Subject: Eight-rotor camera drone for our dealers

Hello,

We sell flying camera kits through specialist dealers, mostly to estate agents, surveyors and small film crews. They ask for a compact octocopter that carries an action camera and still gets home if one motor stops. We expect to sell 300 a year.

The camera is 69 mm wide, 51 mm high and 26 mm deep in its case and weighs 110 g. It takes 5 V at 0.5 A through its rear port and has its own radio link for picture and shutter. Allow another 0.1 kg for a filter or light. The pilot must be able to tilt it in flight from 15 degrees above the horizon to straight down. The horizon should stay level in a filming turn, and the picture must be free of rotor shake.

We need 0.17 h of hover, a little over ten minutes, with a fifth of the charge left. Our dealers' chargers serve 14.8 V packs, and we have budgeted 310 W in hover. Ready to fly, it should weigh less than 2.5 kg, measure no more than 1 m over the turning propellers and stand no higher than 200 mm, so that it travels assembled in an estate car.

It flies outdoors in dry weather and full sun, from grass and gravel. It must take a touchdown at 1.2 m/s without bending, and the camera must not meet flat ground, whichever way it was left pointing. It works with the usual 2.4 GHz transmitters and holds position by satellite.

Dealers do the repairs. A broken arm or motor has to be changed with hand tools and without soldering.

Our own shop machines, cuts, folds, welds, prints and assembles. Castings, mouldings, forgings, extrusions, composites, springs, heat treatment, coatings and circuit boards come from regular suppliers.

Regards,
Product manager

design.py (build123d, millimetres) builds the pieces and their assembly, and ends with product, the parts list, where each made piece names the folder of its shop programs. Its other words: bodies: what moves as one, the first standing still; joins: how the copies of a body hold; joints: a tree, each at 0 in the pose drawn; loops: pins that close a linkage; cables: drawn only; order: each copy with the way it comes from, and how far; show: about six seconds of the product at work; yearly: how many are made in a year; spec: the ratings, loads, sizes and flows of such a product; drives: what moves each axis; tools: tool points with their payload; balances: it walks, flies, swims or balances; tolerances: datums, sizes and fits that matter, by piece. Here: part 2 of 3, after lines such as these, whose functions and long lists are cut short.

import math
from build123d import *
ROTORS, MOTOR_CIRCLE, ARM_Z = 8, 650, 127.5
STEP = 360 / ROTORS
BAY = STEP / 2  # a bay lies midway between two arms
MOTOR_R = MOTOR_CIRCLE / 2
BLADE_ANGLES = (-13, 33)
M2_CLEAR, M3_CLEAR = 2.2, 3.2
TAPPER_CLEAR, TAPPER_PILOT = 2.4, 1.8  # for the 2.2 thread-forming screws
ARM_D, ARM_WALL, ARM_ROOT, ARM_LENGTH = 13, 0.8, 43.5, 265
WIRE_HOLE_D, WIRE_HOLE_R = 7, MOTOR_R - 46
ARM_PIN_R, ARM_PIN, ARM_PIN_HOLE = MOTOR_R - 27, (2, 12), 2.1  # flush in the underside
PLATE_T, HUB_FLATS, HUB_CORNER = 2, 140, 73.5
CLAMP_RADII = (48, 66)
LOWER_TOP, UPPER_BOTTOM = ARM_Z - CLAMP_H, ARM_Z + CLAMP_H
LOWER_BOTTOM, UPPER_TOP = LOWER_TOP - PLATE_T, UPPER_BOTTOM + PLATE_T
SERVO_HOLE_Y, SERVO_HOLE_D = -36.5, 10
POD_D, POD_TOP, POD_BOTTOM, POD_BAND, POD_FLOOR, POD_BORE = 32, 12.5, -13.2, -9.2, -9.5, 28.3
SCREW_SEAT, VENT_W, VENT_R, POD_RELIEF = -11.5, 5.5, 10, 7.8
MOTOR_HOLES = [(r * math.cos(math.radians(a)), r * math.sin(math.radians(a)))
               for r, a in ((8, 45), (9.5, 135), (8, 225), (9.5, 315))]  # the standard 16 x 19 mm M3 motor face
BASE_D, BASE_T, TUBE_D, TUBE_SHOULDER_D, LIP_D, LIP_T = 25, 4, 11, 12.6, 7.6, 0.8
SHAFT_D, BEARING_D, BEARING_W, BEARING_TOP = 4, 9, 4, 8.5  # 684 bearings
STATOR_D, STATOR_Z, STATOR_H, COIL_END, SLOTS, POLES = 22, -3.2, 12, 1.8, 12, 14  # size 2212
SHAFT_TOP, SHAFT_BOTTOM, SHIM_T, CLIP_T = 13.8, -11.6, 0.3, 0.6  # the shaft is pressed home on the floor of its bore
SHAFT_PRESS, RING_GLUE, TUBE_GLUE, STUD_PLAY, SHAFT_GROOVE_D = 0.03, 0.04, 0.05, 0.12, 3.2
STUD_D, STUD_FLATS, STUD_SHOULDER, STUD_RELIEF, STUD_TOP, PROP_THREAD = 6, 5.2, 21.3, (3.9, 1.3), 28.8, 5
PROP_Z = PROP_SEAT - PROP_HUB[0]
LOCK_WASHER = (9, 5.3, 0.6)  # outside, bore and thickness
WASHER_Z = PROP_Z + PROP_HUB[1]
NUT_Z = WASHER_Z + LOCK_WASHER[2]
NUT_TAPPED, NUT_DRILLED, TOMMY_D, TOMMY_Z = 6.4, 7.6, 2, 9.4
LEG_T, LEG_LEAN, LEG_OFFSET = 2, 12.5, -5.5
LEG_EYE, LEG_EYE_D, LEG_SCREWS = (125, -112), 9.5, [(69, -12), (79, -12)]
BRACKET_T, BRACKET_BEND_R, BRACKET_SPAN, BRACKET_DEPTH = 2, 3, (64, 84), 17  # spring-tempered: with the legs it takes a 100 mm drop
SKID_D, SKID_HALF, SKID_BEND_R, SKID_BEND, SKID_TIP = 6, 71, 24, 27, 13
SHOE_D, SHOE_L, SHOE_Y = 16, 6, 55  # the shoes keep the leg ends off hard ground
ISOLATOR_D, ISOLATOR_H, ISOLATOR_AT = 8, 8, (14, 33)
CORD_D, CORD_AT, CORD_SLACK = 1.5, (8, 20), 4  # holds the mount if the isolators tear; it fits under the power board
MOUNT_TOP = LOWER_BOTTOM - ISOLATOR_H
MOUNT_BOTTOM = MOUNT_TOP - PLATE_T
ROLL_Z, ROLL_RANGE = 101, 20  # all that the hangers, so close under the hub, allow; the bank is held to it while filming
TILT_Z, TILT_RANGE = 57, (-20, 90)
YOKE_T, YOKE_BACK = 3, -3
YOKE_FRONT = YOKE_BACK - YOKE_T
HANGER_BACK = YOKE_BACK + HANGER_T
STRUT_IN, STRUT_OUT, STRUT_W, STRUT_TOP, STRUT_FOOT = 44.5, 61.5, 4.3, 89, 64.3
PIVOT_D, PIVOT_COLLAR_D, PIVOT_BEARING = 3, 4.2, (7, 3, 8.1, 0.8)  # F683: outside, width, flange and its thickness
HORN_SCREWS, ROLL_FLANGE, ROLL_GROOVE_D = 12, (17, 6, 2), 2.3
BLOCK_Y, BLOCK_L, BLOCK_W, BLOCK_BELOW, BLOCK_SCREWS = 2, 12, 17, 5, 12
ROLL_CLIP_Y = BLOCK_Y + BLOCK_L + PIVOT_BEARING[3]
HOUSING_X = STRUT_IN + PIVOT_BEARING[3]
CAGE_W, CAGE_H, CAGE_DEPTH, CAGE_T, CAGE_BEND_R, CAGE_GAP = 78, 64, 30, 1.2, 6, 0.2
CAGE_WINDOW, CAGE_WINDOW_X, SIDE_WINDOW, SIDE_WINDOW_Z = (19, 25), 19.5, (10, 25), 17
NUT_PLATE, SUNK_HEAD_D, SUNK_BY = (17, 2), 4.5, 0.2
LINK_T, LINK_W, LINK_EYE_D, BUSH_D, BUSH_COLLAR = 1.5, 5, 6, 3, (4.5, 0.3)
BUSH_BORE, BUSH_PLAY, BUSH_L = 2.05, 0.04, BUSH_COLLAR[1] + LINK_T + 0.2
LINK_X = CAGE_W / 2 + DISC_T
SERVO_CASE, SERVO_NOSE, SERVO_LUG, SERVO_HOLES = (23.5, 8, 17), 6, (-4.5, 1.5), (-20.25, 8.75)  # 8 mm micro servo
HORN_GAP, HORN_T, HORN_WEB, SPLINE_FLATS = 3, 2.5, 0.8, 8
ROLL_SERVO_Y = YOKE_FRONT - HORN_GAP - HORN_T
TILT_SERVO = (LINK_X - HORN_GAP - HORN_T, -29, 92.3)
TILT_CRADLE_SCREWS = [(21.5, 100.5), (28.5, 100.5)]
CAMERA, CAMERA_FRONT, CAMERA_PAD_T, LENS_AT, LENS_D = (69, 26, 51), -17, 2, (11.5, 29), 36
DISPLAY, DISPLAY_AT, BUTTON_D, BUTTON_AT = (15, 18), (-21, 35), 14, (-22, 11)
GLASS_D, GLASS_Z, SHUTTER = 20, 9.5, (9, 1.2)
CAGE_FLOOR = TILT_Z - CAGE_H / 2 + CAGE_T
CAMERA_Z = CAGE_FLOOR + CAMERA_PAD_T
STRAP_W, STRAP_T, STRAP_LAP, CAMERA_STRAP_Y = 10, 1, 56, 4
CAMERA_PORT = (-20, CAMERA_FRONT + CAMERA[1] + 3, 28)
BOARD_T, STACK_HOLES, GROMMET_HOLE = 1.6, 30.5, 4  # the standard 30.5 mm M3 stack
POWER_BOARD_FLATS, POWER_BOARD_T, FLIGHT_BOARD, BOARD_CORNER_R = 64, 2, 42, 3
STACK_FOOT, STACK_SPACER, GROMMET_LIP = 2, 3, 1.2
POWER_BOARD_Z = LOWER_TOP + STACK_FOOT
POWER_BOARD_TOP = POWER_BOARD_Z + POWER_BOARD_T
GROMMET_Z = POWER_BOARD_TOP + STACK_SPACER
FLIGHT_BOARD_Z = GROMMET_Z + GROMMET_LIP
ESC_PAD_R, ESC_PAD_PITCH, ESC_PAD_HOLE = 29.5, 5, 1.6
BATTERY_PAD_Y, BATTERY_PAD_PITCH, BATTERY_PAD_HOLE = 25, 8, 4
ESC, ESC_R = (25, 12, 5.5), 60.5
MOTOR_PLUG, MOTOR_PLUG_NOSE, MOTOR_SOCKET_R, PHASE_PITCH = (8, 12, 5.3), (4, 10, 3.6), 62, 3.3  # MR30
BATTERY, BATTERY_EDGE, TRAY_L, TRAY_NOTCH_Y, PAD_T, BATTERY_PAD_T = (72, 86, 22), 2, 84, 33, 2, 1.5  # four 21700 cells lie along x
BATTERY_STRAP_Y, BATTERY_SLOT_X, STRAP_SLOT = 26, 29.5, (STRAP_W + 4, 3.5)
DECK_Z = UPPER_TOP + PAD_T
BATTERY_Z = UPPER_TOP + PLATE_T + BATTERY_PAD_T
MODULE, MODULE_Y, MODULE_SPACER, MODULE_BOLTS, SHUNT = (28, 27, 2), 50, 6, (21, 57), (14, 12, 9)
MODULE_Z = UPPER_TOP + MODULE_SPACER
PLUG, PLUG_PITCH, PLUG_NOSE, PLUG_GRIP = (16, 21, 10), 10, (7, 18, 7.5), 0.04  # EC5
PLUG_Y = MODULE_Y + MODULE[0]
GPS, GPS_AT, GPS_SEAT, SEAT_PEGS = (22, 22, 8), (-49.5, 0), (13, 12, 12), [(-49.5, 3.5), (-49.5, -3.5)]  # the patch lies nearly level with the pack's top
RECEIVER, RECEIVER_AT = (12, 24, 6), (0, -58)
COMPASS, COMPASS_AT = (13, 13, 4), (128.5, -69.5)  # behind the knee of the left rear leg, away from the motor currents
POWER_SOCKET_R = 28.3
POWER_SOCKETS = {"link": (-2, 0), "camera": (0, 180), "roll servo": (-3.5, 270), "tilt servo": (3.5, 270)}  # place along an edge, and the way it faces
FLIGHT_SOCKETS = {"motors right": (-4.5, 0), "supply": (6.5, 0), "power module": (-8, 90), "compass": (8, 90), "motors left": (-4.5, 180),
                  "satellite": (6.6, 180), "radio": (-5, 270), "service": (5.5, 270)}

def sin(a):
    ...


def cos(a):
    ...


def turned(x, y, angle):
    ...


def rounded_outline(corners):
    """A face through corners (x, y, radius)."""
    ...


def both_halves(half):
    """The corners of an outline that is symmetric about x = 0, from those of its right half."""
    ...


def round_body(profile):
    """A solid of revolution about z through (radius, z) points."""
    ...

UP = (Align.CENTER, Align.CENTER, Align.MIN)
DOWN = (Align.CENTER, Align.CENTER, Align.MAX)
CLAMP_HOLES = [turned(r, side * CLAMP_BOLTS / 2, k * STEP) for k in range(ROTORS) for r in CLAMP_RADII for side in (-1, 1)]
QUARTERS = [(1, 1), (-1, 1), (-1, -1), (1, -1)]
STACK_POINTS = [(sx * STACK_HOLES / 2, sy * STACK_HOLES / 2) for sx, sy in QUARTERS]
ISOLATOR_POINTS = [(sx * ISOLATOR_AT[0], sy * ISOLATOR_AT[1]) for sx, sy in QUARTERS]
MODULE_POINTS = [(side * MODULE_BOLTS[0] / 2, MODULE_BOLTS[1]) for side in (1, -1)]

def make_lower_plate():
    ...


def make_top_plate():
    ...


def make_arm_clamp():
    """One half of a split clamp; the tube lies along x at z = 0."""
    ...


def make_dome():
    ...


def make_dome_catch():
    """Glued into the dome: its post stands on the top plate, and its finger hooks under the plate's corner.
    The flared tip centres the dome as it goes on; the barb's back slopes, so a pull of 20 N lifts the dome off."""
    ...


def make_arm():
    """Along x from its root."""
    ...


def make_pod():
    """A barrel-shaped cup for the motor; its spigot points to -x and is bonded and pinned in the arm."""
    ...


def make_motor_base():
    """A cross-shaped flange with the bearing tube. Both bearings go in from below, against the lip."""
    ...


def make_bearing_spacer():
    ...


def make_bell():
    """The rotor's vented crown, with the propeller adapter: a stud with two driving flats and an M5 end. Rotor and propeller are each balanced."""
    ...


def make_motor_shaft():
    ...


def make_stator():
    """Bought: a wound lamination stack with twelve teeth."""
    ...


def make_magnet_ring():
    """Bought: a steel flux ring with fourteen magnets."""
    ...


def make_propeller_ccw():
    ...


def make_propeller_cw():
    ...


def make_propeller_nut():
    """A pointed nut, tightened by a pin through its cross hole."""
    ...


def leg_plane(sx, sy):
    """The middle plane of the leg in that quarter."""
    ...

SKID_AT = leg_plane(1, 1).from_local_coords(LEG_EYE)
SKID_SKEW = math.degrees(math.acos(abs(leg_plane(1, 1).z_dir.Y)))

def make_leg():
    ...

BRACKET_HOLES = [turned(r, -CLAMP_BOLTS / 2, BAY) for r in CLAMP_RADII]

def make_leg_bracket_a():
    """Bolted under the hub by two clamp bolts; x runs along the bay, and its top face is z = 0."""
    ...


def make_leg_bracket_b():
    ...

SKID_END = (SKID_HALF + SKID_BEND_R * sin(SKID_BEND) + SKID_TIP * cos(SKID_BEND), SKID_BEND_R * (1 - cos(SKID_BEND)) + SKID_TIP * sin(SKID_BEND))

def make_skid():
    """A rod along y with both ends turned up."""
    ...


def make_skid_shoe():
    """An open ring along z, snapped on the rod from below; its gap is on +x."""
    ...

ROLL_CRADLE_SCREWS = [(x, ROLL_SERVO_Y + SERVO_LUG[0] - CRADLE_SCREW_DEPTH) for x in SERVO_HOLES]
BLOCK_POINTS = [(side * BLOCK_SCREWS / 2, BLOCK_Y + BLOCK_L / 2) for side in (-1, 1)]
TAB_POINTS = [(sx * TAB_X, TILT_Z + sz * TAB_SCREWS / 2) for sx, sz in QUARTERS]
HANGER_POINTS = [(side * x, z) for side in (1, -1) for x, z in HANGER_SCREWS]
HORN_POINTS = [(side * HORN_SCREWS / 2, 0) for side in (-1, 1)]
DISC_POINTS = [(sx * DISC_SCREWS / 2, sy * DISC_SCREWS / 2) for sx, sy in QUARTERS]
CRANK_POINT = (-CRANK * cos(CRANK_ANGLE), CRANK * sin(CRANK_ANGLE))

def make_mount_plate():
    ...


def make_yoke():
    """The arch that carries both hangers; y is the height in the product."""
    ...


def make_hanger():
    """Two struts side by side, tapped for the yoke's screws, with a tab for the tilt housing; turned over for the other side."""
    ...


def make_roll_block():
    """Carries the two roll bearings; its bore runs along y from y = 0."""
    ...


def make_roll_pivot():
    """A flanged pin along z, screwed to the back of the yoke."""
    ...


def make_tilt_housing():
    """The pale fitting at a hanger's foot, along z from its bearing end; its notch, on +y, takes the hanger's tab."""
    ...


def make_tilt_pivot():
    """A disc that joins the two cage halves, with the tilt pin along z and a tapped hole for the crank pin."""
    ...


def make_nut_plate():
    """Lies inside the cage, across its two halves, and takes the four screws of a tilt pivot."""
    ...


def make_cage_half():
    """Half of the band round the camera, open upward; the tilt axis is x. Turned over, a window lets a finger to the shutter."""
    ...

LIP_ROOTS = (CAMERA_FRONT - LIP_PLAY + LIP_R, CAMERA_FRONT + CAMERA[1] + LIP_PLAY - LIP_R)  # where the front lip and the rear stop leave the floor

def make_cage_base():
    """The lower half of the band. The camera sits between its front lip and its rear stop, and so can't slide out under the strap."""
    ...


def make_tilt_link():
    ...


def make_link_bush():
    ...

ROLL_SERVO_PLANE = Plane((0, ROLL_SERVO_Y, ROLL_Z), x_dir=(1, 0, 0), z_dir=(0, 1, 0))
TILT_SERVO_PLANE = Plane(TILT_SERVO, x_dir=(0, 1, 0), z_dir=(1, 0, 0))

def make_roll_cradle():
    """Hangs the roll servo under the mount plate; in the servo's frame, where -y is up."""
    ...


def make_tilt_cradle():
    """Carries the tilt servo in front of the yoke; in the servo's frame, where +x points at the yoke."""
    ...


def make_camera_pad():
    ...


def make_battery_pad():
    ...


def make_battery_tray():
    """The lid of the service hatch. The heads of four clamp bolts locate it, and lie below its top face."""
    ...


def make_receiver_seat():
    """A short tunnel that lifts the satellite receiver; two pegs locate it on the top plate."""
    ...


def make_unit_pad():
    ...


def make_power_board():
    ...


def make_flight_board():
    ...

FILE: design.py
# ======== Bought parts
def screw(d, length, head_d, head_h, key, point=0.0):
    """A round-headed screw with its socket; the shank points to -z."""
    tip = [(0.2, -length), (d / 2, point - length)] if point else [(d * 0.38, -length), (d / 2, d * 0.12 - length)]
    with BuildPart() as part:
        with BuildSketch(Plane.XZ):
            with BuildLine():
                Polyline((key * 0.65, head_h), (0, head_h), (0, -length), *tip, (d / 2, 0), (head_d / 2, 0), (head_d / 2, head_h * 0.2))
                RadiusArc((head_d / 2, head_h * 0.2), (key * 0.65, head_h), -head_d * 0.5)
            make_face()
        revolve(axis=Axis.Z)
        with BuildSketch(Plane.XY.offset(head_h)):
            RegularPolygon(key / 2, 6, major_radius=False)
        extrude(amount=-head_h * 0.6, mode=Mode.SUBTRACT)
    return part.part


def make_m3_screw(length):
    return screw(3, length, 5.7, 1.65, 2)


def make_m2_screw(length):
    return screw(2, length, 4, 1.6, 1.5)


def make_m2_sunk_screw(length):
    """Its head's face is z = 0."""
    with BuildPart() as part:
        add(round_body([(0, -length), (0.75, -length), (1, 0.25 - length), (1, 1 - SUNK_HEAD_D / 2), (SUNK_HEAD_D / 2, 0), (0, 0)]))
        with BuildSketch():
            RegularPolygon(0.65, 6, major_radius=False)
        extrude(amount=-0.8, mode=Mode.SUBTRACT)
    return part.part


def make_arm_pin():
    with BuildPart() as part:
        Cylinder(ARM_PIN[0] / 2, ARM_PIN[1], align=UP)
        chamfer(part.edges().filter_by(GeomType.CIRCLE), 0.2)
    return part.part


def make_tapping_screw(length):
    return screw(2.2, length, 4.2, 1.8, 1.5, point=1.8)


def make_hexagon_spacer(length):
    with BuildPart() as part:
        with BuildSketch():
            RegularPolygon(2.75, 6, major_radius=False)
        extrude(amount=length)
        Hole(1.5)
    return part.part


def make_lock_nut():
    with BuildPart() as part:
        with BuildSketch():
            RegularPolygon(2.75, 6, major_radius=False)
        extrude(amount=2.4)
        Cylinder(2.55, 4, align=UP)
        Hole(1.5)
    return part.part


def make_sleeve(outside, bore, length):
    with BuildPart() as part:
        Cylinder(outside / 2, length, align=UP)
        Hole(bore / 2)
    return part.part


def make_e_clip(groove, outside):
    with BuildPart() as part:
        with BuildSketch():
            Circle(outside / 2)
            Circle(groove / 2, mode=Mode.SUBTRACT)
            Rectangle(outside, groove * 0.85, align=(Align.MIN, Align.CENTER), mode=Mode.SUBTRACT)
        extrude(amount=CLIP_T)
    return part.part


def make_outer_ring(outside, width, inner, flange=None):
    """A bearing's outer ring with its shields; a flange lies at z = 0."""
    r, land = outside / 2, outside / 2 - 0.7
    rim = [(flange[0] / 2, 0), (flange[0] / 2, flange[1]), (r, flange[1])] if flange else [(r, 0)]
    with BuildPart() as part:
        add(round_body([(land, 0), *rim, (r, width), (land, width), (land, width - 0.3), (inner / 2 + 0.05, width - 0.3), (inner / 2 + 0.05, 0.3), (land, 0.3)]))
    return part.part


def make_isolator():
    """A silicone bobbin with an M3 insert in each end."""
    r = ISOLATOR_D / 2
    with BuildPart() as part:
        add(round_body([(1.5, 0), (r, 0), (r, 1.5), (r - 0.7, ISOLATOR_H / 2), (r, ISOLATOR_H - 1.5), (r, ISOLATOR_H), (1.5, ISOLATOR_H), (1.5, ISOLATOR_H - 3.6),
                        (0, ISOLATOR_H - 3.6), (0, 3.6), (1.5, 3.6)]))
    return part.part


def make_grommet(bore, hole, lip_d, plate):
    """As it sits in a plate; its lower lip stands on z = 0."""
    top = 2 * GROMMET_LIP + plate
    with BuildPart() as part:
        add(round_body([(bore / 2, 0), (lip_d / 2, 0), (lip_d / 2, GROMMET_LIP), (hole / 2, GROMMET_LIP), (hole / 2, top - GROMMET_LIP),
                        (lip_d / 2, top - GROMMET_LIP), (lip_d / 2, top), (bore / 2, top)]))
    return part.part


def make_root_bush():
    """Keeps the phase leads off the tube's edge; its shank points to +z."""
    r = ARM_D / 2 - ARM_WALL
    with BuildPart() as part:
        add(round_body([(r - 0.7, -0.8), (ARM_D / 2 - 0.1, -0.8), (ARM_D / 2 - 0.1, 0), (r, 0), (r, 2.5), (r - 0.7, 2.5)]))
    return part.part


def make_wire_grommet():
    """As it sits in the underside of an arm, whose axis is x."""
    r = ARM_D / 2
    with BuildPart() as part:
        with BuildSketch(Plane.YZ):
            Circle(r + 0.7)
            Circle(r - ARM_WALL - 0.7, mode=Mode.SUBTRACT)
        extrude(amount=6, both=True)
        Cylinder(WIRE_HOLE_D / 2 + 0.8, ARM_D, align=DOWN, mode=Mode.INTERSECT)
        with Locations((ARM_ROOT - WIRE_HOLE_R, 0, 0)):
            add(make_arm(), mode=Mode.SUBTRACT)
        Hole(WIRE_HOLE_D / 2 - 0.7)
    return part.part


def make_skid_grommet():
    """As it sits in a leg's eye, with the skid through it at a slant."""
    r, t = LEG_EYE_D / 2, LEG_T / 2
    with BuildPart() as part:
        add(round_body([(0, -t - 1.4), (r + 0.9, -t - 1.4), (r + 1.5, -t - 0.7), (r + 1.5, -t), (r, -t), (r, t), (r + 1.5, t), (r + 1.5, t + 0.7), (r + 0.9, t + 1.4), (0, t + 1.4)]))
        Cylinder(SKID_D / 2, 20, rotation=(0, SKID_SKEW, 0), mode=Mode.SUBTRACT)
    return part.part


def make_skid_cap():
    with BuildPart() as part:
        with Locations((0, 0, -5)):
            Cylinder(SKID_D / 2 + 0.8, 6.5, align=UP)
        fillet(part.edges().group_by(Axis.Z)[-1], 2)
        Cylinder(SKID_D / 2, 5, align=DOWN, mode=Mode.SUBTRACT)
    return part.part


def make_servo():
    """The case, under z = 0; the output turns about z."""
    length, width, height = SERVO_CASE
    middle = SERVO_NOSE - length / 2
    with BuildPart() as part:
        with BuildSketch():
            with Locations((middle, 0)):
                RectangleRounded(length, width, 0.8)
        extrude(amount=-height)
        with BuildSketch(Plane.XY.offset(SERVO_LUG[0])):
            with Locations((middle, 0)):
                RectangleRounded(length + 10, width - 1, 2)
            with Locations(*[(x, 0) for x in SERVO_HOLES]):
                Circle(TAPPER_CLEAR / 2, mode=Mode.SUBTRACT)
        extrude(amount=SERVO_LUG[1])
        Cylinder(3.4, 1, align=UP)
        with Locations((0, 0, 1)):
            Cylinder(2.03, 5, align=DOWN, mode=Mode.SUBTRACT)
    return part.part


def make_servo_output():
    """The splined output shaft, tapped M2 for the horn."""
    with BuildPart() as part:
        with Locations((0, 0, -4)):
            Cylinder(2, 5, align=UP)
        with BuildSketch(Plane.XY.offset(1)):
            RegularPolygon(2, SPLINE_FLATS)
        extrude(amount=HORN_GAP - 1)
        with Locations((0, 0, HORN_GAP)):
            Hole(1, depth=5)
    return part.part


def make_servo_horn(holes):
    """A metal horn on the spline, tapped M2 at the holes."""
    with BuildPart() as part:
        with Locations((0, 0, 1.2)):
            Cylinder(3.3, HORN_GAP + HORN_T - 1.2, align=UP)
        with BuildSketch(Plane.XY.offset(HORN_GAP)):
            for hole in holes:
                SlotCenterPoint((hole[0] / 2, hole[1] / 2), hole, 4.8)
            with Locations(*holes):
                Circle(1, mode=Mode.SUBTRACT)
        extrude(amount=HORN_T)
        with BuildSketch():
            RegularPolygon(2, SPLINE_FLATS)
        extrude(amount=HORN_GAP, mode=Mode.SUBTRACT)
        with Locations((0, 0, HORN_GAP + HORN_T)):
            CounterBoreHole(M2_CLEAR / 2, 2.15, HORN_T - HORN_WEB)
    return part.part


CAMERA_FACE = Plane.XZ.offset(-CAMERA_FRONT)


def make_camera():
    """The body, standing on z = 0, with its mode button, shutter button and port door."""
    width, depth, height = CAMERA
    with BuildPart() as part:
        with BuildSketch(CAMERA_FACE):
            RectangleRounded(width, height, 3, align=(Align.CENTER, Align.MIN))
        extrude(amount=-depth)
        fillet(part.faces().filter_by(Axis.Y).edges(), 0.8)
        with BuildSketch(CAMERA_FACE):
            with Locations(DISPLAY_AT):
                RectangleRounded(*DISPLAY, 1.5)
            with Locations(BUTTON_AT):
                Circle(BUTTON_D / 2 + 0.6)
        extrude(amount=-0.8, mode=Mode.SUBTRACT)
        with BuildSketch(CAMERA_FACE.offset(-0.8)):
            with Locations(BUTTON_AT):
                Circle(BUTTON_D / 2)
        extrude(amount=1.6, taper=15)
        with Locations((BUTTON_AT[0], CAMERA_FRONT + 9, height)):
            Cylinder(SHUTTER[0] / 2, SHUTTER[1], align=UP)
        with Locations((-width / 2, CAMERA_FRONT + 6.5, height / 2)):
            Box(0.8, 8, 32, mode=Mode.SUBTRACT)
        with Locations(CAMERA_PORT):
            Box(12, 3, 5, align=(Align.CENTER, Align.MAX, Align.CENTER))  # the lead's plug
    return part.part


def make_camera_lens():
    """The stepped barrel, with the seat of the front glass."""
    r, seat = LENS_D / 2, GLASS_D / 2
    with BuildPart() as part:
        add(round_body([(0, GLASS_Z), (0, 0), (r, 0), (r, 2.5), (r - 1, 3.5), (r - 2.2, 3.5), (r - 2.5, 9.5), (r - 3.5, 10.5), (seat + 1, 11.5), (seat, 10.5), (seat, GLASS_Z)]))
    return part.part


def make_lens_glass():
    r = GLASS_D / 2
    with BuildPart() as part:
        with BuildSketch(Plane.XZ):
            with BuildLine():
                Polyline((0, 3), (0, 0), (r, 0), (r, 1))
                RadiusArc((r, 1), (0, 3), -26)
            make_face()
        revolve(axis=Axis.Z)
    return part.part


def make_camera_display():
    with BuildPart() as part:
        with BuildSketch():
            RectangleRounded(*DISPLAY, 1.5)
        extrude(amount=-0.8)
    return part.part


def make_strap(width, height, edge, gap, plate, slot):
    """A hook-and-loop strap round a load that stands on z = 0, a gap above a slotted plate; its ends overlap on top."""
    with BuildPart() as part:
        with BuildSketch(Plane.XZ):
            for grow, mode in ((STRAP_T, Mode.ADD), (0, Mode.SUBTRACT)):
                add(rounded_outline(both_halves([(0, height + grow, 0), (width / 2 + grow, height + grow, edge + grow), (width / 2 + grow, -grow, edge + grow),
                                                 (slot + grow, -grow, 0), (slot + grow, -gap - plate - grow, grow), (0, -gap - plate - grow, 0)])), mode=mode)
            with Locations((0, height + 1.5 * STRAP_T)):
                Rectangle(STRAP_LAP, STRAP_T)
        extrude(amount=STRAP_W / 2, both=True)
    return part.part


def make_safety_cord():
    """A loop over the lower plate and, with its slack, under the mount plate; drawn square and without its knot."""
    width, height = 2 * CORD_AT[0] - CORD_D, LOWER_TOP - MOUNT_BOTTOM + CORD_SLACK
    with BuildPart() as part:
        with BuildSketch(Plane.XZ):
            RectangleRounded(width + 2 * CORD_D, height + 2 * CORD_D, CORD_D + 0.6)
            RectangleRounded(width, height, 0.6, mode=Mode.SUBTRACT)
        extrude(amount=CORD_D / 2, both=True)
    return part.part


def make_block(size, edge):
    """A cased or sleeved unit that stands on z = 0."""
    with BuildPart() as part:
        Box(*size, align=UP)
        fillet(part.edges(), edge)
    return part.part


def make_battery():
    """A row of four round cells under a shrink sleeve."""
    length, width, height = BATTERY
    with BuildPart() as part:
        with BuildSketch(Plane.YZ):
            with Locations((0, height / 2)):
                SlotOverall(width, height)
        extrude(amount=length / 2, both=True)
        fillet(part.faces().filter_by(Axis.X).edges(), BATTERY_EDGE)
    return part.part


def make_speed_controller():
    """Board, transistors and capacitors under a shrink sleeve; x runs outward. The motor's socket lies on top and opens inward."""
    mouth, (length, width, height) = MOTOR_SOCKET_R - ESC_R, MOTOR_PLUG
    with BuildPart() as part:
        add(make_block(ESC, 1.5))
        with Locations((mouth + length / 2, 0, ESC[2] - 0.5)):
            add(make_block((length, width - 0.2, height + 0.5), 0.4))
        with Locations((mouth, 0, ESC[2] + height / 2)):
            Box(2 * MOTOR_PLUG_NOSE[0] + 0.4, *MOTOR_PLUG_NOSE[1:], mode=Mode.SUBTRACT)
    return part.part


def make_plug(size, nose):
    """A keyed plug that lies on z = 0, with its nose along +x from x = 0; the key and the contacts are left out"""
    with BuildPart() as part:
        with Locations((-size[0] / 2, 0, 0)):
            add(make_block(size, 0.6))
        with Locations((0, 0, size[2] / 2)):
            Box(nose[0], nose[1] + PLUG_GRIP, nose[2] + PLUG_GRIP, align=(Align.MIN, Align.CENTER, Align.CENTER))
    return part.part


def make_power_module():
    """A board with two screw holes, the sleeved current shunt, and the battery's socket, which opens to +x at x = 0."""
    length, width, thick = MODULE
    with BuildPart() as part:
        with BuildSketch():
            with Locations((-length / 2, 0)):
                RectangleRounded(length, width, 2)
            with Locations(*[(y - PLUG_Y, x) for x, y in MODULE_POINTS]):
                Circle(M3_CLEAR / 2, mode=Mode.SUBTRACT)
        extrude(amount=thick)
        with Locations((SHUNT[0] / 2 - length, 0, (thick - SHUNT[2]) / 2 + 1)):
            add(make_block(SHUNT, 1))
        with Locations(((SHUNT[0] - length) / 2, 0, 0)):
            Box(length - SHUNT[0], *PLUG[1:], align=UP)
        with Locations((0, 0, PLUG[2] / 2)):
            Box(2 * PLUG_NOSE[0] + 0.4, *PLUG_NOSE[1:], mode=Mode.SUBTRACT)
    return part.part


def make_satellite_receiver():
    with BuildPart() as part:
        add(make_block((GPS[0], GPS[1], GPS[2] / 2), 0.5))
        with Locations((0, 0, GPS[2] / 2)):
            Box(18, 18, GPS[2] / 2, align=UP)  # patch antenna
    return part.part


# ======== Places
def pointing(origin, z_dir, x_dir=None):
    return Plane(origin, z_dir=z_dir, x_dir=x_dir).location


X, Y, Z = Vector(1, 0, 0), Vector(0, 1, 0), Vector(0, 0, 1)
FLIP = Rot(180, 0, 0)
ARMS = [Rot(0, 0, k * STEP) * Pos(0, 0, ARM_Z) for k in range(ROTORS)]
BAYS = [Rot(0, 0, k * STEP + BAY) for k in range(ROTORS)]
PODS = [arm * Pos(MOTOR_R, 0, 0) for arm in ARMS]
SPINNING = [pod * Rot(0, 0, BLADE_ANGLES[k % 2] - k * STEP) for k, pod in enumerate(PODS)]
MOTOR_BEARINGS = (BEARING_TOP - BEARING_W, POD_FLOOR)
LEGS = [leg_plane(sx, sy) for sx, sy in QUARTERS]
LEG_INWARD = [leg.z_dir * (sx * sy) for leg, (sx, sy) in zip(LEGS, QUARTERS)]  # away from the bracket
BRACKET_BOLTS = [(sx * x, sy * y) for sx, sy in QUARTERS for x, y in (turned(*hole, BAY) for hole in BRACKET_HOLES)]
TRAY_BOLTS = [(x, y) for x, y in CLAMP_HOLES if abs(x) < BATTERY[0] / 2 and abs(y) < BATTERY[1] / 2]  # head up, under the pack
PLAIN_BOLTS = [p for p in CLAMP_HOLES if all(math.dist(p, q) > 0.1 for q in BRACKET_BOLTS + TRAY_BOLTS)]
SKID_ENDS = [(Vector(sx * SKID_AT.X, sy * SKID_END[0], SKID_AT.Z + SKID_END[1]), Vector(0, sy * cos(SKID_BEND), sin(SKID_BEND))) for sx, sy in QUARTERS]
PIVOT_BEARINGS = [pointing((0, BLOCK_Y - PIVOT_BEARING[3], ROLL_Z), Y), pointing((0, ROLL_CLIP_Y, ROLL_Z), -Y),
                  pointing((STRUT_IN, 0, TILT_Z), X), pointing((-STRUT_IN, 0, TILT_Z), -X)]
LINK_PINS = [Vector(LINK_X, y + CRANK_POINT[0], z + CRANK_POINT[1]) for y, z in (TILT_SERVO[1:], (0, TILT_Z))]
CAMERA_AT = Pos(0, 0, CAMERA_Z) * CAMERA_FACE.location
SERVOS = (ROLL_SERVO_PLANE, TILT_SERVO_PLANE)
HANGERS = (Plane.XZ.offset(-HANGER_BACK), Plane((0, YOKE_BACK, 0), x_dir=-X, z_dir=Y))
MOTOR_PLUGS = [bay * Pos(MOTOR_SOCKET_R, 0, LOWER_TOP + ESC[2]) for bay in BAYS]
COMPASS_FACE = Plane(LEGS[1].from_local_coords(COMPASS_AT) - LEG_INWARD[1] * LEG_T / 2, x_dir=LEGS[1].x_dir, z_dir=-LEG_INWARD[1])
UNIT_SEATS = [Pos(*GPS_AT, UPPER_TOP + GPS_SEAT[2]), Pos(*RECEIVER_AT, UPPER_TOP), COMPASS_FACE.location]
ON_PAD = Pos(0, 0, PAD_T)


def skid_grommet_place(leg):
    rod = Y * math.copysign(1, leg.z_dir.Y)
    return pointing(leg.from_local_coords(LEG_EYE), leg.z_dir, rod - leg.z_dir * rod.dot(leg.z_dir))


if __name__ == "__main__":
    arm, clamp, pod, base, spacer = make_arm(), make_arm_clamp(), make_pod(), make_motor_base(), make_bearing_spacer()
    stator, ring, bell, shaft, nut = make_stator(), make_magnet_ring(), make_bell(), make_motor_shaft(), make_propeller_nut()
    hanger, motor_plug, module_spacer = make_hanger(), make_plug(MOTOR_PLUG, MOTOR_PLUG_NOSE), make_hexagon_spacer(MODULE_SPACER)
    ccw, cw, catch, leg, skid = make_propeller_ccw(), make_propeller_cw(), make_dome_catch(), make_leg(), make_skid()
    bracket_a, bracket_b, housing, pivot = make_leg_bracket_a(), make_leg_bracket_b(), make_tilt_housing(), make_tilt_pivot()
    outer, inner = make_outer_ring(BEARING_D, BEARING_W, 5.6), make_sleeve(5.6, SHAFT_D, BEARING_W)
    pivot_outer, pivot_inner = make_outer_ring(*PIVOT_BEARING[:2], 4.3, PIVOT_BEARING[2:]), make_sleeve(4.3, PIVOT_D, PIVOT_BEARING[1])
    shim, clip, bush, esc = make_sleeve(5.6, SHAFT_D + 0.1, SHIM_T), make_e_clip(SHAFT_GROOVE_D, 7), make_link_bush(), make_speed_controller()
    wire_grommet, skid_grommet, cap, shoe = make_wire_grommet(), make_skid_grommet(), make_skid_cap(), make_skid_shoe()
    isolator, unit_pad, lock_nut, nut_plate = make_isolator(), make_unit_pad(), make_lock_nut(), make_nut_plate()
    root_bush, pin, washer = make_root_bush(), make_arm_pin(), make_sleeve(*LOCK_WASHER)
    lead_grommet, board_grommet = make_grommet(SERVO_HOLE_D - 3, SERVO_HOLE_D, SERVO_HOLE_D + 3, PLATE_T), make_grommet(3, GROMMET_HOLE, 6, BOARD_T)
    servo, output, foot, pillar = make_servo(), make_servo_output(), make_sleeve(6, M3_CLEAR, STACK_FOOT), make_hexagon_spacer(STACK_SPACER)
    battery_strap = make_strap(BATTERY[0], BATTERY[2], BATTERY_EDGE, BATTERY_Z - UPPER_TOP, PLATE_T, BATTERY_SLOT_X - STRAP_SLOT[1] / 2)
    m3 = {length: make_m3_screw(length) for length in (5, 6, 10, 16, 18, 25, 28)}
    m2, sunk_screw = {length: make_m2_screw(length) for length in (4, 5, 8)}, make_m2_sunk_screw(6)
    tapper = {length: make_tapping_screw(length) for length in (6.5, 9.5)}
    assembly = Compound(children=[
        Pos(0, 0, LOWER_BOTTOM) * make_lower_plate(),  # Lower plate-1
        Pos(0, 0, UPPER_BOTTOM) * make_top_plate(),  # Top plate-1
        *[a * Pos(r, 0, 0) * side * clamp for side in (FLIP, Pos()) for a in ARMS for r in CLAMP_RADII],  # Arm clamp
        *[Pos(*p, LOWER_BOTTOM) * FLIP * m3[25] for p in PLAIN_BOLTS],  # Clamp bolt
        *[Pos(*p, UPPER_TOP) * m3[25] for p in TRAY_BOLTS],  # Clamp bolt
        *[Pos(*p, UPPER_TOP) * Rot(0, 0, 30 * (abs(p[1]) > abs(p[0]))) * lock_nut for p in PLAIN_BOLTS],  # Clamp nut
        *[Pos(*p, LOWER_BOTTOM) * FLIP * lock_nut for p in TRAY_BOLTS],  # Clamp nut
        *[Pos(*p, LOWER_BOTTOM - BRACKET_T) * FLIP * m3[28] for p in BRACKET_BOLTS],  # Bracket bolt
        *[Pos(*p, UPPER_TOP) * Rot(0, 0, 30) * lock_nut for p in BRACKET_BOLTS],  # Bracket nut
        make_dome(),  # Dome-1
        *[bay * catch for bay in BAYS[::2]],  # Dome catch
        *[a * Pos(ARM_ROOT, 0, 0) * arm for a in ARMS],  # Arm
        *[a * Pos(WIRE_HOLE_R, 0, 0) * wire_grommet for a in ARMS],  # Wire grommet
        *[a * Pos(ARM_PIN_R, 0, -ARM_D / 2) * pin for a in ARMS],  # Arm pin
        *[a * pointing((ARM_ROOT, 0, 0), X) * root_bush for a in ARMS],  # Root bush
        *[Pos(0, side * SERVO_HOLE_Y, LOWER_BOTTOM - GROMMET_LIP) * lead_grommet for side in (1, -1)],  # Lead grommet
        *[p * pod for p in PODS],  # Pod
        *[p * base for p in PODS],  # Motor base
        *[p * Pos(*hole, SCREW_SEAT) * FLIP * m3[6] for p in PODS for hole in MOTOR_HOLES],  # Motor screw
        *[p * Pos(0, 0, STATOR_Z) * stator for p in PODS],  # Stator
        *[p * Pos(0, 0, z) * outer for z in MOTOR_BEARINGS for p in PODS],  # Motor bearing outer ring
        *[p * Pos(0, 0, z) * inner for z in MOTOR_BEARINGS for p in PODS],  # Motor bearing inner ring
        *[p * Pos(0, 0, POD_FLOOR + BEARING_W) * spacer for p in PODS],  # Bearing spacer
        *[p * bell for p in SPINNING],  # Bell
        *[p * Pos(0, 0, STATOR_Z - 0.5) * ring for p in SPINNING],  # Magnet ring
        *[p * shaft for p in SPINNING],  # Motor shaft
        *[p * Pos(0, 0, POD_FLOOR - SHIM_T) * shim for p in PODS],  # Shaft shim
        *[p * Pos(0, 0, POD_FLOOR - SHIM_T - CLIP_T) * clip for p in PODS],  # Shaft clip
        *[p * Pos(0, 0, PROP_Z) * ccw for p in SPINNING[::2]],  # Propeller CCW
        *[p * Pos(0, 0, PROP_Z) * cw for p in SPINNING[1::2]],  # Propeller CW
        *[p * Pos(0, 0, WASHER_Z) * washer for p in SPINNING],  # Lock washer
        *[p * Pos(0, 0, NUT_Z) * nut for p in SPINNING],  # Propeller nut
        *[BAYS[k] * Pos(0, 0, LOWER_BOTTOM) * bracket_a for k in (0, 4)],  # Leg bracket A
        *[BAYS[k] * Pos(0, 0, LOWER_BOTTOM) * bracket_b for k in (3, 7)],  # Leg bracket B
        *[plane.location * leg for plane in LEGS],  # Leg
        *[pointing(plane.from_local_coords(p) + way * LEG_T / 2, way) * m3[10] for plane, way in zip(LEGS, LEG_INWARD) for p in LEG_SCREWS],  # Leg screw
        *[pointing(plane.from_local_coords(p) - way * (LEG_T / 2 + BRACKET_T), -way, plane.x_dir) * lock_nut for plane, way in zip(LEGS, LEG_INWARD) for p in LEG_SCREWS],  # Leg nut
        *[skid_grommet_place(plane) * skid_grommet for plane in LEGS],  # Skid grommet
        *[Pos(side * SKID_AT.X, 0, SKID_AT.Z) * skid for side in (1, -1)],  # Skid
        *[pointing(*end) * cap for end in SKID_ENDS],  # Skid cap
        *[pointing((sx * SKID_AT.X, sy * SHOE_Y - SHOE_L / 2, SKID_AT.Z), Y, Z) * shoe for sx, sy in QUARTERS],  # Skid shoe
        *[Pos(*p, MOUNT_TOP) * isolator for p in ISOLATOR_POINTS],  # Isolator
        *[Pos(*p, z) * side * m3[5] for z, side in ((LOWER_TOP, Pos()), (MOUNT_BOTTOM, FLIP)) for p in ISOLATOR_POINTS],  # Isolator screw
        Pos(0, CORD_AT[1], (LOWER_TOP + MOUNT_BOTTOM - CORD_SLACK) / 2) * make_safety_cord(),  # Safety cord-1
        Pos(0, 0, MOUNT_BOTTOM) * make_mount_plate(),  # Mount plate-1
        Pos(0, BLOCK_Y, ROLL_Z) * make_roll_block(),  # Roll block-1
        *[Pos(*p, MOUNT_TOP) * m2[8] for p in BLOCK_POINTS],  # Block screw
        ROLL_SERVO_PLANE.location * make_roll_cradle(),  # Roll cradle-1
        *[Pos(*p, MOUNT_TOP) * tapper[9.5] for p in ROLL_CRADLE_SCREWS],  # Cradle screw
        *[pointing((x, YOKE_BACK, z), Y) * tapper[9.5] for x, z in TILT_CRADLE_SCREWS],  # Cradle screw
        *[plane.location * servo for plane in SERVOS],  # Servo
        *[plane.location * output for plane in SERVOS],  # Servo output
        *[plane.location * Pos(0, 0, HORN_GAP + HORN_WEB) * m2[5] for plane in SERVOS],  # Spline screw
        ROLL_SERVO_PLANE.location * make_servo_horn(HORN_POINTS),  # Roll horn-1
        *[plane.location * Pos(x, 0, sum(SERVO_LUG)) * tapper[6.5] for plane in SERVOS for x in SERVO_HOLES],  # Servo screw
        Plane.XZ.offset(-YOKE_BACK).location * make_yoke(),  # Yoke-1
        *[plane.location * hanger for plane in HANGERS],  # Hanger
        *[pointing((x, YOKE_FRONT, z), -Y) * m2[5] for x, z in HANGER_POINTS],  # Hanger screw
        pointing((0, YOKE_BACK, ROLL_Z), Y, X) * make_roll_pivot(),  # Roll pivot-1
        *[pointing((x, YOKE_BACK + ROLL_FLANGE[2], ROLL_Z), Y) * m2[8] for x, _ in HORN_POINTS],  # Horn screw
        pointing((0, ROLL_CLIP_Y, ROLL_Z), Y, Z) * make_e_clip(ROLL_GROOVE_D, 6),  # Roll clip-1
        *[p * pivot_outer for p in PIVOT_BEARINGS],  # Pivot bearing outer ring
        *[p * pivot_inner for p in PIVOT_BEARINGS],  # Pivot bearing inner ring
        TILT_SERVO_PLANE.location * make_tilt_cradle(),  # Tilt cradle-1
        TILT_SERVO_PLANE.location * make_servo_horn([CRANK_POINT]),  # Tilt horn-1
        *[pointing((side * HOUSING_X, 0, TILT_Z), X * side, Z * side) * housing for side in (1, -1)],  # Tilt housing
        *[pointing((x, YOKE_BACK, z), -Y) * m2[8] for x, z in TAB_POINTS],  # Housing screw
        *[pointing((side * CAGE_W / 2, 0, TILT_Z), X * side, Y * side) * pivot for side in (1, -1)],  # Tilt pivot

        Pos(0, 0, TILT_Z) * make_cage_base(),  # Cage base-1
        Pos(0, 0, TILT_Z) * FLIP * make_cage_half(),  # Cage half-1
        *[pointing((side * (CAGE_W / 2 - CAGE_T), 0, TILT_Z), X * -side, Y) * nut_plate for side in (1, -1)],  # Nut plate
        *[pointing((side * (LINK_X - SUNK_BY), y, TILT_Z + z), X * side) * sunk_screw for side in (1, -1) for y, z in DISC_POINTS],  # Cage screw
        *[pointing(p, X) * bush for p in LINK_PINS],  # Link bush
        pointing(LINK_PINS[0] + X * (BUSH_COLLAR[1] + 0.1), X, LINK_PINS[1] - LINK_PINS[0]) * make_tilt_link(),  # Tilt link-1
        *[pointing(p + X * BUSH_L, X) * m2[4] for p in LINK_PINS],  # Link screw
        Pos(0, sum(LIP_ROOTS) / 2, CAGE_FLOOR) * make_camera_pad(),  # Camera pad-1
        Pos(0, 0, CAMERA_Z) * make_camera(),  # Camera-1
        CAMERA_AT * Pos(*LENS_AT) * make_camera_lens(),  # Camera lens-1
        CAMERA_AT * Pos(*LENS_AT, GLASS_Z) * make_lens_glass(),  # Lens glass-1
        CAMERA_AT * Pos(*DISPLAY_AT) * make_camera_display(),  # Camera display-1
        Pos(0, CAMERA_STRAP_Y, CAMERA_Z) * make_strap(CAMERA[0], CAMERA[2], 3, CAMERA_PAD_T, CAGE_T, CAGE_WINDOW_X - CAGE_WINDOW[0] / 2),  # Camera strap-1
        *[Pos(*p, LOWER_BOTTOM) * FLIP * m3[18] for p in STACK_POINTS],  # Stack screw
        *[Pos(*p, LOWER_TOP) * foot for p in STACK_POINTS],  # Stack foot
        Pos(0, 0, POWER_BOARD_Z) * make_power_board(),  # Power board-1
        *[Pos(*p, POWER_BOARD_TOP) * pillar for p in STACK_POINTS],  # Stack spacer
        *[Pos(*p, GROMMET_Z) * board_grommet for p in STACK_POINTS],  # Board grommet
        Pos(0, 0, FLIGHT_BOARD_Z) * make_flight_board(),  # Flight board-1
        *[Pos(*p, FLIGHT_BOARD_Z + BOARD_T + GROMMET_LIP) * lock_nut for p in STACK_POINTS],  # Stack nut
        *[bay * Pos(ESC_R, 0, LOWER_TOP) * esc for bay in BAYS],  # Speed controller
        *[p * motor_plug for p in MOTOR_PLUGS],  # Motor plug
        Pos(0, 0, UPPER_TOP) * make_battery_tray(),  # Battery tray-1
        Pos(0, 0, UPPER_TOP + PLATE_T) * make_battery_pad(),  # Battery pad-1
        Pos(0, 0, BATTERY_Z) * make_battery(),  # Battery-1
        *[Pos(0, side * BATTERY_STRAP_Y, BATTERY_Z) * battery_strap for side in (1, -1)],  # Battery strap
        *[Pos(*p, UPPER_BOTTOM) * FLIP * m3[16] for p in MODULE_POINTS],  # Module screw
        *[Pos(*p, UPPER_TOP) * module_spacer for p in MODULE_POINTS],  # Module spacer
        pointing((0, PLUG_Y, MODULE_Z), Z, Y) * make_power_module(),  # Power module-1
        *[Pos(*p, MODULE_Z + MODULE[2]) * lock_nut for p in MODULE_POINTS],  # Module nut
        pointing((0, PLUG_Y, MODULE_Z), Z, -Y) * make_plug(PLUG, PLUG_NOSE),  # Battery plug-1
        Pos(*GPS_AT, UPPER_TOP) * make_receiver_seat(),  # Receiver seat-1
        *[p * unit_pad for p in UNIT_SEATS],  # Unit pad
        UNIT_SEATS[0] * ON_PAD * make_satellite_receiver(),  # Satellite receiver-1
        UNIT_SEATS[1] * ON_PAD * make_block(RECEIVER, 1),  # Radio receiver-1
        UNIT_SEATS[2] * ON_PAD * make_block(COMPASS, 1),  # Compass-1
    ])


# ======== The product
def copies(name, *numbers):
    return [f"{name}-{n}" for n in numbers]


def series(name, last, first=1):
    return copies(name, *range(first, last + 1))


def made(folder, material, finish, **more):
    return {"folder": folder, "material": material, "finish": finish, **more}


def bought(name, finish, material, grams, **more):
    return {"bought": name, "finish": finish, "material": material, "grams": grams, **more}


def tapped(d, pitch, start, end, male=False):
    return {"male": male, "d": d, "pitch": pitch, "from": list(start), "to": list(end)}


def put(names, way=None, travel=20, **more):
    names = [names] if isinstance(names, str) else names
    return {"put": names, **({"from": list(way), "travel": travel} if way is not None else {}), **more}


def group(name, *steps):
    return {"group": name, "steps": list(steps)}


def outward(k):
    return Vector(*turned(1, 0, k * STEP))


def propeller_of(k):
    return f"Propeller {('CCW', 'CW')[k % 2]}-{k // 2 + 1}"


def bearing(kind, n):
    return [f"{kind} bearing outer ring-{n}", f"{kind} bearing inner ring-{n}"]


def arm_steps(k):
    """Rotor, motor and arm number k + 1, each built aside. The shaft goes into the upper bearing while a tube anvil backs its inner ring through the open bore;
    then, with the bell's stud on the anvil, a sleeve that bears on both rings pushes the lower bearing home."""
    n = k + 1
    return [
        group(f"rotor {n}", put(f"Bell-{n}"), put(f"Motor shaft-{n}", -Z, 10), put(f"Magnet ring-{n}", -Z, 30)),
        group(f"motor {n}", put(f"Motor base-{n}"), put(bearing("Motor", n), -Z, 22), put(f"Stator-{n}", Z, 20), put(f"@rotor {n}", Z, 28),
              put(f"Bearing spacer-{n}", -Z, 20), put(bearing("Motor", n + ROTORS), -Z, 8), put(f"Shaft shim-{n}", -Z, 6), put(f"Shaft clip-{n}", -outward(k), 20)),
        group(f"arm {n}", put(f"Pod-{n}"), put(f"@motor {n}", Z, 30), put(series("Motor screw", 4 * n, 4 * n - 3), -Z, 12),
              put(f"Arm-{n}", -outward(k), 30), put(f"Arm pin-{n}", -Z, 15), put(f"Root bush-{n}", -outward(k), 8), put(f"Wire grommet-{n}", -Z, 10)),
    ]


def gear_steps(n, legs):
    return group(f"gear {n}", put(f"Skid-{n}"), *[put(f"{name}-{i}", along=f"Skid-{n}") for i in legs for name in ("Skid grommet", "Leg")],
                 *[put(f"Skid cap-{i}", SKID_ENDS[i - 1][1], 10) for i in legs], put(copies("Skid shoe", *legs), -Z, 20))


LAMINATE, CARBON, PALE, DARK = "phenolic laminate", "#34306a plastic", "#9fb4dc anodised", "#34306a anodised"
ALUMINIUM, HARD_ALUMINIUM, NYLON, BRACKET_STEEL = "aluminium 6061-T6", "aluminium 7075-T6", "PA6-GF30", "steel C45"
MOTOR_UNIT = "frameless brushless motor 2212, 12 slots, 14 magnets, 920 rpm/V, 14.8 V 15 A"
SERVO_UNIT = "micro servo 23.5 x 8 x 17, metal gears, 5 V, 0.2 N m"
ACTION_CAMERA = "action camera 69 x 51 x 26, with its own 5 GHz picture and shutter link, fed with 5 V 0.5 A at its rear port"
PIVOT_BEARING_UNIT = "flanged ball bearing F683ZZ 3 x 7 x 3"
HORN_TOP = HORN_GAP + HORN_T


def wire(d, colour, *stations, place=Pos()):
    """A lead through (point, direction) stations on the frame, or (point, direction, body)."""
    return {"d": d, "finish": f"{colour} rubber", "through": [
        [s[2] if len(s) > 2 else "frame", list((place * Pos(*s[0])).position), list((Rot(place.orientation) * Pos(*Vector(s[1]).normalized())).position)] for s in stations]}


def polar(r, angle, z):
    return (*turned(r, 0, angle), z)


def socket(name, out=0, aside=0):
    """The mouth of a socket on either board, or a point so far in front of it."""
    if name in POWER_SOCKETS:
        (along, angle), r, z = POWER_SOCKETS[name], POWER_SOCKET_R + 2.4, POWER_BOARD_TOP
    else:
        (along, angle), r, z = FLIGHT_SOCKETS[name], FLIGHT_BOARD / 2 - 1, FLIGHT_BOARD_Z + BOARD_T
    return Vector(*turned(r + out, along + aside, angle), z + 1.5)


def phase_lead(k, j):
    """From the motor plug round into the arm's root, out through the grommet, and in a loop up into the pod."""
    v, z, inward = 1.5 * j, ARM_Z, polar(-1, BAY, 0)
    return wire(1.5, "#c9aca6", ((*turned(MOTOR_SOCKET_R - MOTOR_PLUG[0], -PHASE_PITCH * j, BAY), LOWER_TOP + ESC[2] + MOTOR_PLUG[2] / 2), inward),
                ((*turned(44.5, -1.7 * j, BAY), z), inward), (polar(36.5 + 1.6 * j, BAY / 2, z), (*turned(0, -1, BAY / 2), 0)), ((ARM_ROOT + 1, v, z), X), ((WIRE_HOLE_R - 12, v, z + 1), X),
                ((WIRE_HOLE_R, v, z - 6.1), (0.55, 0, -0.83)), ((MOTOR_R - 29, v, z - 19), X), ((MOTOR_R - 13, v, z - 11.6), (0.75, 0, 0.66)),
                ((MOTOR_R - 8.6, v, z + STATOR_Z - COIL_END), (0.3, 0, 0.95)), place=Rot(0, 0, k * STEP))


def supply_lead(k, side):
    """From a pad of the power board to the controller's inner end."""
    w = side * ESC_PAD_PITCH / 2
    return wire(1.8, "red" if side > 0 else "black", ((ESC_PAD_R, w, POWER_BOARD_TOP), (1, 0, 0.8)), ((ESC_PAD_R + 6, w, POWER_BOARD_TOP + 1.8), (1, 0, -0.1)),
                ((ESC_R - ESC[0] / 2, w, LOWER_TOP + ESC[2] / 2), (1, 0, -0.1)), place=BAYS[k])


def signal_lead(k):
    """From the right or left motor socket, round the stack, to a controller's inner end."""
    right = k in (0, 1, 6, 7)
    bay = (k * STEP + BAY - (0 if right else 180) + 180) % 360 - 180
    way = math.copysign(1, bay)
    round_the_stack = [(polar(29, way * 38, 131), (*turned(0, way, way * 38), 0))] if abs(bay) > STEP else []
    return wire(1.1, "white", (socket("motors right", aside=bay / BAY), X), *round_the_stack, (polar(35, bay, 127.5), polar(1, bay, -0.9)),
                (polar(ESC_R - ESC[0] / 2, bay, LOWER_TOP + ESC[2] / 2), polar(1, bay, 0)), place=Rot(0, 0, 0 if right else 180))


def servo_cores(colour, w):
    """One core, w aside, of each servo's flat lead: down through the lower plate and the notch of the mount plate."""
    back, (_, y, z) = TILT_SERVO[0] - SERVO_CASE[2], TILT_SERVO
    return [wire(0.8, colour, (socket("roll servo", aside=w), -Y), ((w - 1.6, SERVO_HOLE_Y, LOWER_TOP), -Z), ((w - 1.6, SERVO_HOLE_Y, MOUNT_TOP), -Z),
                 ((w - 1.6, ROLL_SERVO_Y - SERVO_CASE[2], ROLL_Z), Y)),
            wire(0.8, colour, (socket("tilt servo", aside=w), -Y), ((w + 1.6, SERVO_HOLE_Y, LOWER_TOP), -Z), ((w + 1.6, SERVO_HOLE_Y - 1, MOUNT_BOTTOM - 1), (0, -0.3, -1)),
                 ((back - 6, y - 13, z + w), X, "yoke"), ((back, y - 13, z + w), X, "yoke"))]


def battery_leads(side):
    """From the pack out through the dome's port and in a loop to the plug; and from the power module down to the power board."""
    colour, x, z = "red" if side > 0 else "black", side * PLUG_PITCH / 2, MODULE_Z + PLUG[2] / 2
    out, end, loop, lift = 20.5 + side * 3, PLUG_Y + PLUG[0], 21, side * 2
    return [wire(5.5, colour, ((out, BATTERY[1] / 2, BATTERY_Z + BATTERY[2] / 2), Y), ((out, 62, z + 1), Y), ((x + 2 * loop, end + 6, z + lift), Y),
                 ((x + loop, end + 6 + loop, z + lift * 1.5), -X), ((x, end + 6, z), -Y), ((x, end, z), -Y)),
            wire(5.5, colour, ((side * 2.9, MODULE_Y, MODULE_Z + 2), (0, -1, -0.65)), ((side * 3.2, 39, UPPER_BOTTOM + 1), (0, -1, -0.9)),
                 ((side * BATTERY_PAD_PITCH / 2, BATTERY_PAD_Y, POWER_BOARD_TOP), (0, -0.8, -1)))]


def on_rear_leg(x, y, off):
    """A point so far behind the left rear leg."""
    return LEGS[1].from_local_coords((x, y)) - LEG_INWARD[1] * (LEG_T / 2 + off)


def compass_lead():
    """Round the stack, out between two arms, and taped down the back of the leg."""
    bay, (x, y), along, down = 180 - BAY, COMPASS_AT, LEGS[1].x_dir, -LEGS[1].y_dir
    return wire(1.6, "black", (socket("compass"), Y), (polar(33, 126, 132), polar(1, 205, 0)), (polar(42, bay, 133), polar(1, bay, 0)), (polar(60, bay, 133), polar(1, bay, 0)), (polar(72, bay - 6, 131), polar(1, bay - 65, -0.4)),
                (polar(76, bay - 13, 120), polar(0.2, bay - 30, -1)), (polar(83, bay - 11, 110), polar(1, bay + 30, -0.4)), (on_rear_leg(98, -13, 1.5), along + down * 0.9), (on_rear_leg(112, -31, 0.9), along * 0.55 + down),
                (on_rear_leg(x, y + COMPASS[1] / 2, PAD_T + COMPASS[2] / 2), down))


#   14.8 V, 21 A in hover, 116 A at full throttle: pack (70 A, 140 A for 5 s) - 10 AWG - EC5 plug (120 A) - power module (150 A) - 10 AWG - power board
#     - 18 AWG - eight controllers (30 A each) - MR30 plug (30 A peak) - three 20 AWG phase leads in each arm - stator (10 A, 15 A peak).
#     The flight board reads the shunt and holds the pack to 120 A, and to 70 A after five seconds. Nothing in the pack cuts it off in flight.
#     Power module, power board and controllers are soldered into one harness on the bench, over a preheater, before they go in.
#   The EC5 plug is the hard stop: it stands outside the dome, is plugged last, and pulled by its loop it cuts all drives.
#   5 V for flight, 0.4 A: 1 A fuse and its own converter on the power board - five-core link - flight board, and from its sockets the radio,
#     the satellite receiver and the compass. The link's other cores carry the buzzer's and the two servos' signals.
#   5 V for the mount, 3 A: 2 A fuse and a second converter on the power board; a resettable 1 A fuse and a socket each for the two servos
#     (0.7 A stalled) and the camera (0.5 A), whose two-core lead hangs in a free loop behind the mount.
#   3.3 V, 0.6 A: regulator on the flight board - processor, gyroscope and accelerometer, barometer.
#   Signals: eight PWM pairs to the controllers, which read the rotors by back-EMF; pack volts and amperes from the power module.
#   No brakes and no fans. The transmitter's motor cut, loss of signal and a low pack stop or land it.
CABLES = [
    *battery_leads(1), *battery_leads(-1),
    *[supply_lead(k, side) for k in range(ROTORS) for side in (1, -1)],
    *[phase_lead(k, j) for k in range(ROTORS) for j in (-1, 0, 1)],
    *[signal_lead(k) for k in range(ROTORS)],
    wire(1.6, "black", (socket("link"), X), ((37.3, 2.5, 129.5), (0, 0.75, 0.65)), (socket("supply", 10.5, 0.5) + Z * 2.7, -X), (socket("supply"), -X)),
    wire(1.2, "yellow", ((7, MODULE_Y, MODULE_Z + 1), -Y), ((7, 43, MODULE_Z - 1), (0, -1, -0.9)), ((7.4, 33, UPPER_BOTTOM - 2), (0, -1, -0.5)), (socket("power module"), -Y)),
    wire(1.6, "black", ((GPS_AT[0] + 6, -GPS[1] / 2, DECK_Z + GPS_SEAT[2] + 2), -Y), ((-42, -17.2, DECK_Z + 7.5), (0.35, 0, -1)), ((-39.5, -9, DECK_Z + 0.3), (0.1, 1, -0.6)),
         ((-34, -2, UPPER_BOTTOM - 2.5), (1, 0.2, -0.4)), (socket("satellite"), X)),
    wire(1.6, "black", ((0, RECEIVER_AT[1] + RECEIVER[1] / 2, DECK_Z + 2), (0, 1, -0.3)), ((-2, -36, UPPER_BOTTOM - 0.5), (-0.2, 1, -0.7)), (socket("radio"), Y)),
    compass_lead(),
    *[core for colour, w in (("brown", -0.85), ("red", 0), ("orange", 0.85)) for core in servo_cores(colour, w)],
    wire(1.6, "black", (socket("camera"), -X), ((-37, 7, LOWER_TOP + 2.5), (0, 1, -0.3)), (polar(36.5, 135, LOWER_TOP + 1.2), polar(1, 45, 0)), ((-10, 35.5, LOWER_TOP + 4.5), (1, 0.2, 0.1)),
         ((-1, -SERVO_HOLE_Y, LOWER_TOP - 1), (0.15, 0.1, -1)), ((-1, 42, MOUNT_BOTTOM - 1), (0, 0.2, -1)),
         (Vector(CAMERA_PORT) + (0, 12, CAMERA_Z + 1), (0, -1, -0.2), "cage"), (Vector(CAMERA_PORT) + (0, 0, CAMERA_Z), -Y, "cage")),
]

product = {
    "name": "Camera octocopter",
    "yearly": 300,
    "pieces": {
        "Lower plate": made("lower_plate", LAMINATE, CARBON),
        "Top plate": made("top_plate", LAMINATE, CARBON),
        "Arm clamp": made("arm_clamp", NYLON, "black plastic"),
        "Clamp bolt": {"bought": "ISO7380 M3x25", "finish": "blackened steel"},
        "Clamp nut": {"bought": "ISO10511 M3", "finish": "blackened steel"},
        "Bracket bolt": {"bought": "ISO7380 M3x28", "finish": "blackened steel"},
        "Bracket nut": {"bought": "ISO10511 M3", "finish": "blackened steel"},
        "Dome": made("dome", "ASA", "#a9a6cf plastic"),
        "Dome catch": made("dome_catch", "PA12", "black plastic"),
        "Arm": made("arm", ALUMINIUM, DARK),
        "Wire grommet": bought("rubber grommet for a 7 mm hole", "black rubber", "rubber EPDM", 0.1),
        "Arm pin": {"bought": "ISO2338 2x12", "finish": "blackened steel"},
        "Root bush": bought("rubber cable bush for the end of an 11.4 mm bore", "black rubber", "rubber EPDM", 0.15),
        "Lead grommet": bought("rubber grommet 7 x 10 for 2 mm plate", "black rubber", "rubber EPDM", 0.35),
        "Pod": made("pod", NYLON, "#8fa8d8 plastic"),
        "Motor base": made("motor_base", HARD_ALUMINIUM, "aluminium", threads=[tapped(3, 0.5, (*p, POD_FLOOR), (*p, POD_FLOOR + BASE_T)) for p in MOTOR_HOLES]),
        "Motor screw": {"bought": "ISO7380 M3x6"},
        "Stator": bought(MOTOR_UNIT, "copper", "copper", 25),
        "Magnet ring": bought(MOTOR_UNIT, "steel", "mild steel S235", 17),
        "Motor bearing outer ring": {"bought": "BEARING 684"},
        "Motor bearing inner ring": {"bought": "BEARING 684"},
        "Bearing spacer": made("bearing_spacer", ALUMINIUM, "aluminium"),
        "Bell": made("bell", ALUMINIUM, "aluminium", threads=[tapped(PROP_THREAD, 0.8, (0, 0, STUD_TOP), (0, 0, STUD_SHOULDER + STUD_RELIEF[1]), True)]),
        "Motor shaft": made("motor_shaft", "stainless steel 420", "steel"),
        "Shaft shim": bought("shim washer 4.1 x 5.6 x 0.3", "steel", "stainless steel 304", 0.03),
        "Shaft clip": {"bought": "DIN6799 3.2"},
        "Propeller CCW": made("propeller_ccw", NYLON, "#4a4584 plastic"),
        "Propeller CW": made("propeller_cw", NYLON, "#4a4584 plastic"),
        "Lock washer": bought("serrated safety lock washer M5, 5.3 x 9 x 0.6", "blackened steel", "spring steel", 0.2),
        "Propeller nut": made("propeller_nut", ALUMINIUM, DARK, threads=[tapped(PROP_THREAD, 0.8, (0, 0, 0), (0, 0, NUT_TAPPED))]),
        "Leg bracket A": made("leg_bracket_a", BRACKET_STEEL, "blackened steel"),
        "Leg bracket B": made("leg_bracket_b", BRACKET_STEEL, "blackened steel"),
        "Leg": made("leg", HARD_ALUMINIUM, DARK),
        "Leg screw": {"bought": "ISO7380 M3x10", "finish": "blackened steel"},
        "Leg nut": {"bought": "ISO10511 M3", "finish": "blackened steel"},
        "Skid grommet": bought("rubber grommet 6 x 9.5 for 2 mm plate", "black rubber", "rubber EPDM", 0.4),
        "Skid": made("skid", ALUMINIUM, PALE),
        "Skid shoe": made("skid_shoe", "PA12", "black plastic"),
        "Skid cap": bought("rubber end cap for 6 mm rod", "black rubber", "rubber EPDM", 0.2),
        "Isolator": bought("silicone vibration bobbin 8 x 8, M3 inserts", "#b9b4e0 rubber", "silicone", 1,
                           threads=[tapped(3, 0.5, (0, 0, 0), (0, 0, 3.6)), tapped(3, 0.5, (0, 0, ISOLATOR_H), (0, 0, ISOLATOR_H - 3.6))]),
        "Isolator screw": {"bought": "ISO7380 M3x5"},
        "Safety cord": bought("braided polyester cord 1.5 mm, breaking load 400 N", "black plastic", "fabric", 0.3),
        "Mount plate": made("mount_plate", HARD_ALUMINIUM, DARK),
        "Roll block": made("roll_block", ALUMINIUM, "aluminium"),
        "Block screw": {"bought": "ISO7045 M2x8"},
        "Roll cradle": made("roll_cradle", "PA12", "black plastic"),
        "Cradle screw": {"bought": "TAPPING 2.2x9.5"},
        "Servo": bought(SERVO_UNIT, DARK, ALUMINIUM, 7.5),
        "Servo output": bought(SERVO_UNIT, "steel", "steel C45", 0.7, threads=[tapped(2, 0.4, (0, 0, HORN_GAP), (0, 0, HORN_GAP - 5))]),
        "Spline screw": {"bought": "ISO7045 M2x5"},
        "Roll horn": bought("double horn for a 4 mm spline, tapped M2", "aluminium", "aluminium 7075-T6", 1, threads=[tapped(2, 0.4, (*p, HORN_TOP), (*p, HORN_GAP)) for p in HORN_POINTS]),
        "Servo screw": {"bought": "TAPPING 2.2x6.5"},
        "Yoke": made("yoke", HARD_ALUMINIUM, DARK),
        "Hanger": made("hanger", HARD_ALUMINIUM, DARK),
        "Hanger screw": {"bought": "ISO7045 M2x5"},
        "Roll pivot": made("roll_pivot", "stainless steel 303", "steel"),
        "Horn screw": {"bought": "ISO7045 M2x8"},
        "Roll clip": {"bought": "DIN6799 2.3"},
        "Pivot bearing outer ring": bought(PIVOT_BEARING_UNIT, "steel", "bearing steel 100Cr6", 0.4),
        "Pivot bearing inner ring": bought(PIVOT_BEARING_UNIT, "steel", "bearing steel 100Cr6", 0.15),
        "Tilt cradle": made("tilt_cradle", "PA12", "black plastic"),
        "Tilt horn": bought("single horn for a 4 mm spline, tapped M2", "aluminium", "aluminium 7075-T6", 1, threads=[tapped(2, 0.4, (*CRANK_POINT, HORN_TOP), (*CRANK_POINT, HORN_GAP))]),
        "Tilt housing": made("tilt_housing", ALUMINIUM, PALE),
        "Housing screw": {"bought": "ISO7045 M2x8"},
        "Tilt pivot": made("tilt_pivot", HARD_ALUMINIUM, DARK),
        "Cage base": made("cage_base", "aluminium 5052-H32", DARK),
        "Cage half": made("cage_half", "aluminium 5052-H32", DARK),
        "Nut plate": made("nut_plate", "stainless steel 304", "steel"),
        "Cage screw": {"bought": "ISO10642 M2x6", "finish": "blackened steel"},
        "Link bush": made("link_bush", "brass C360", "brass"),
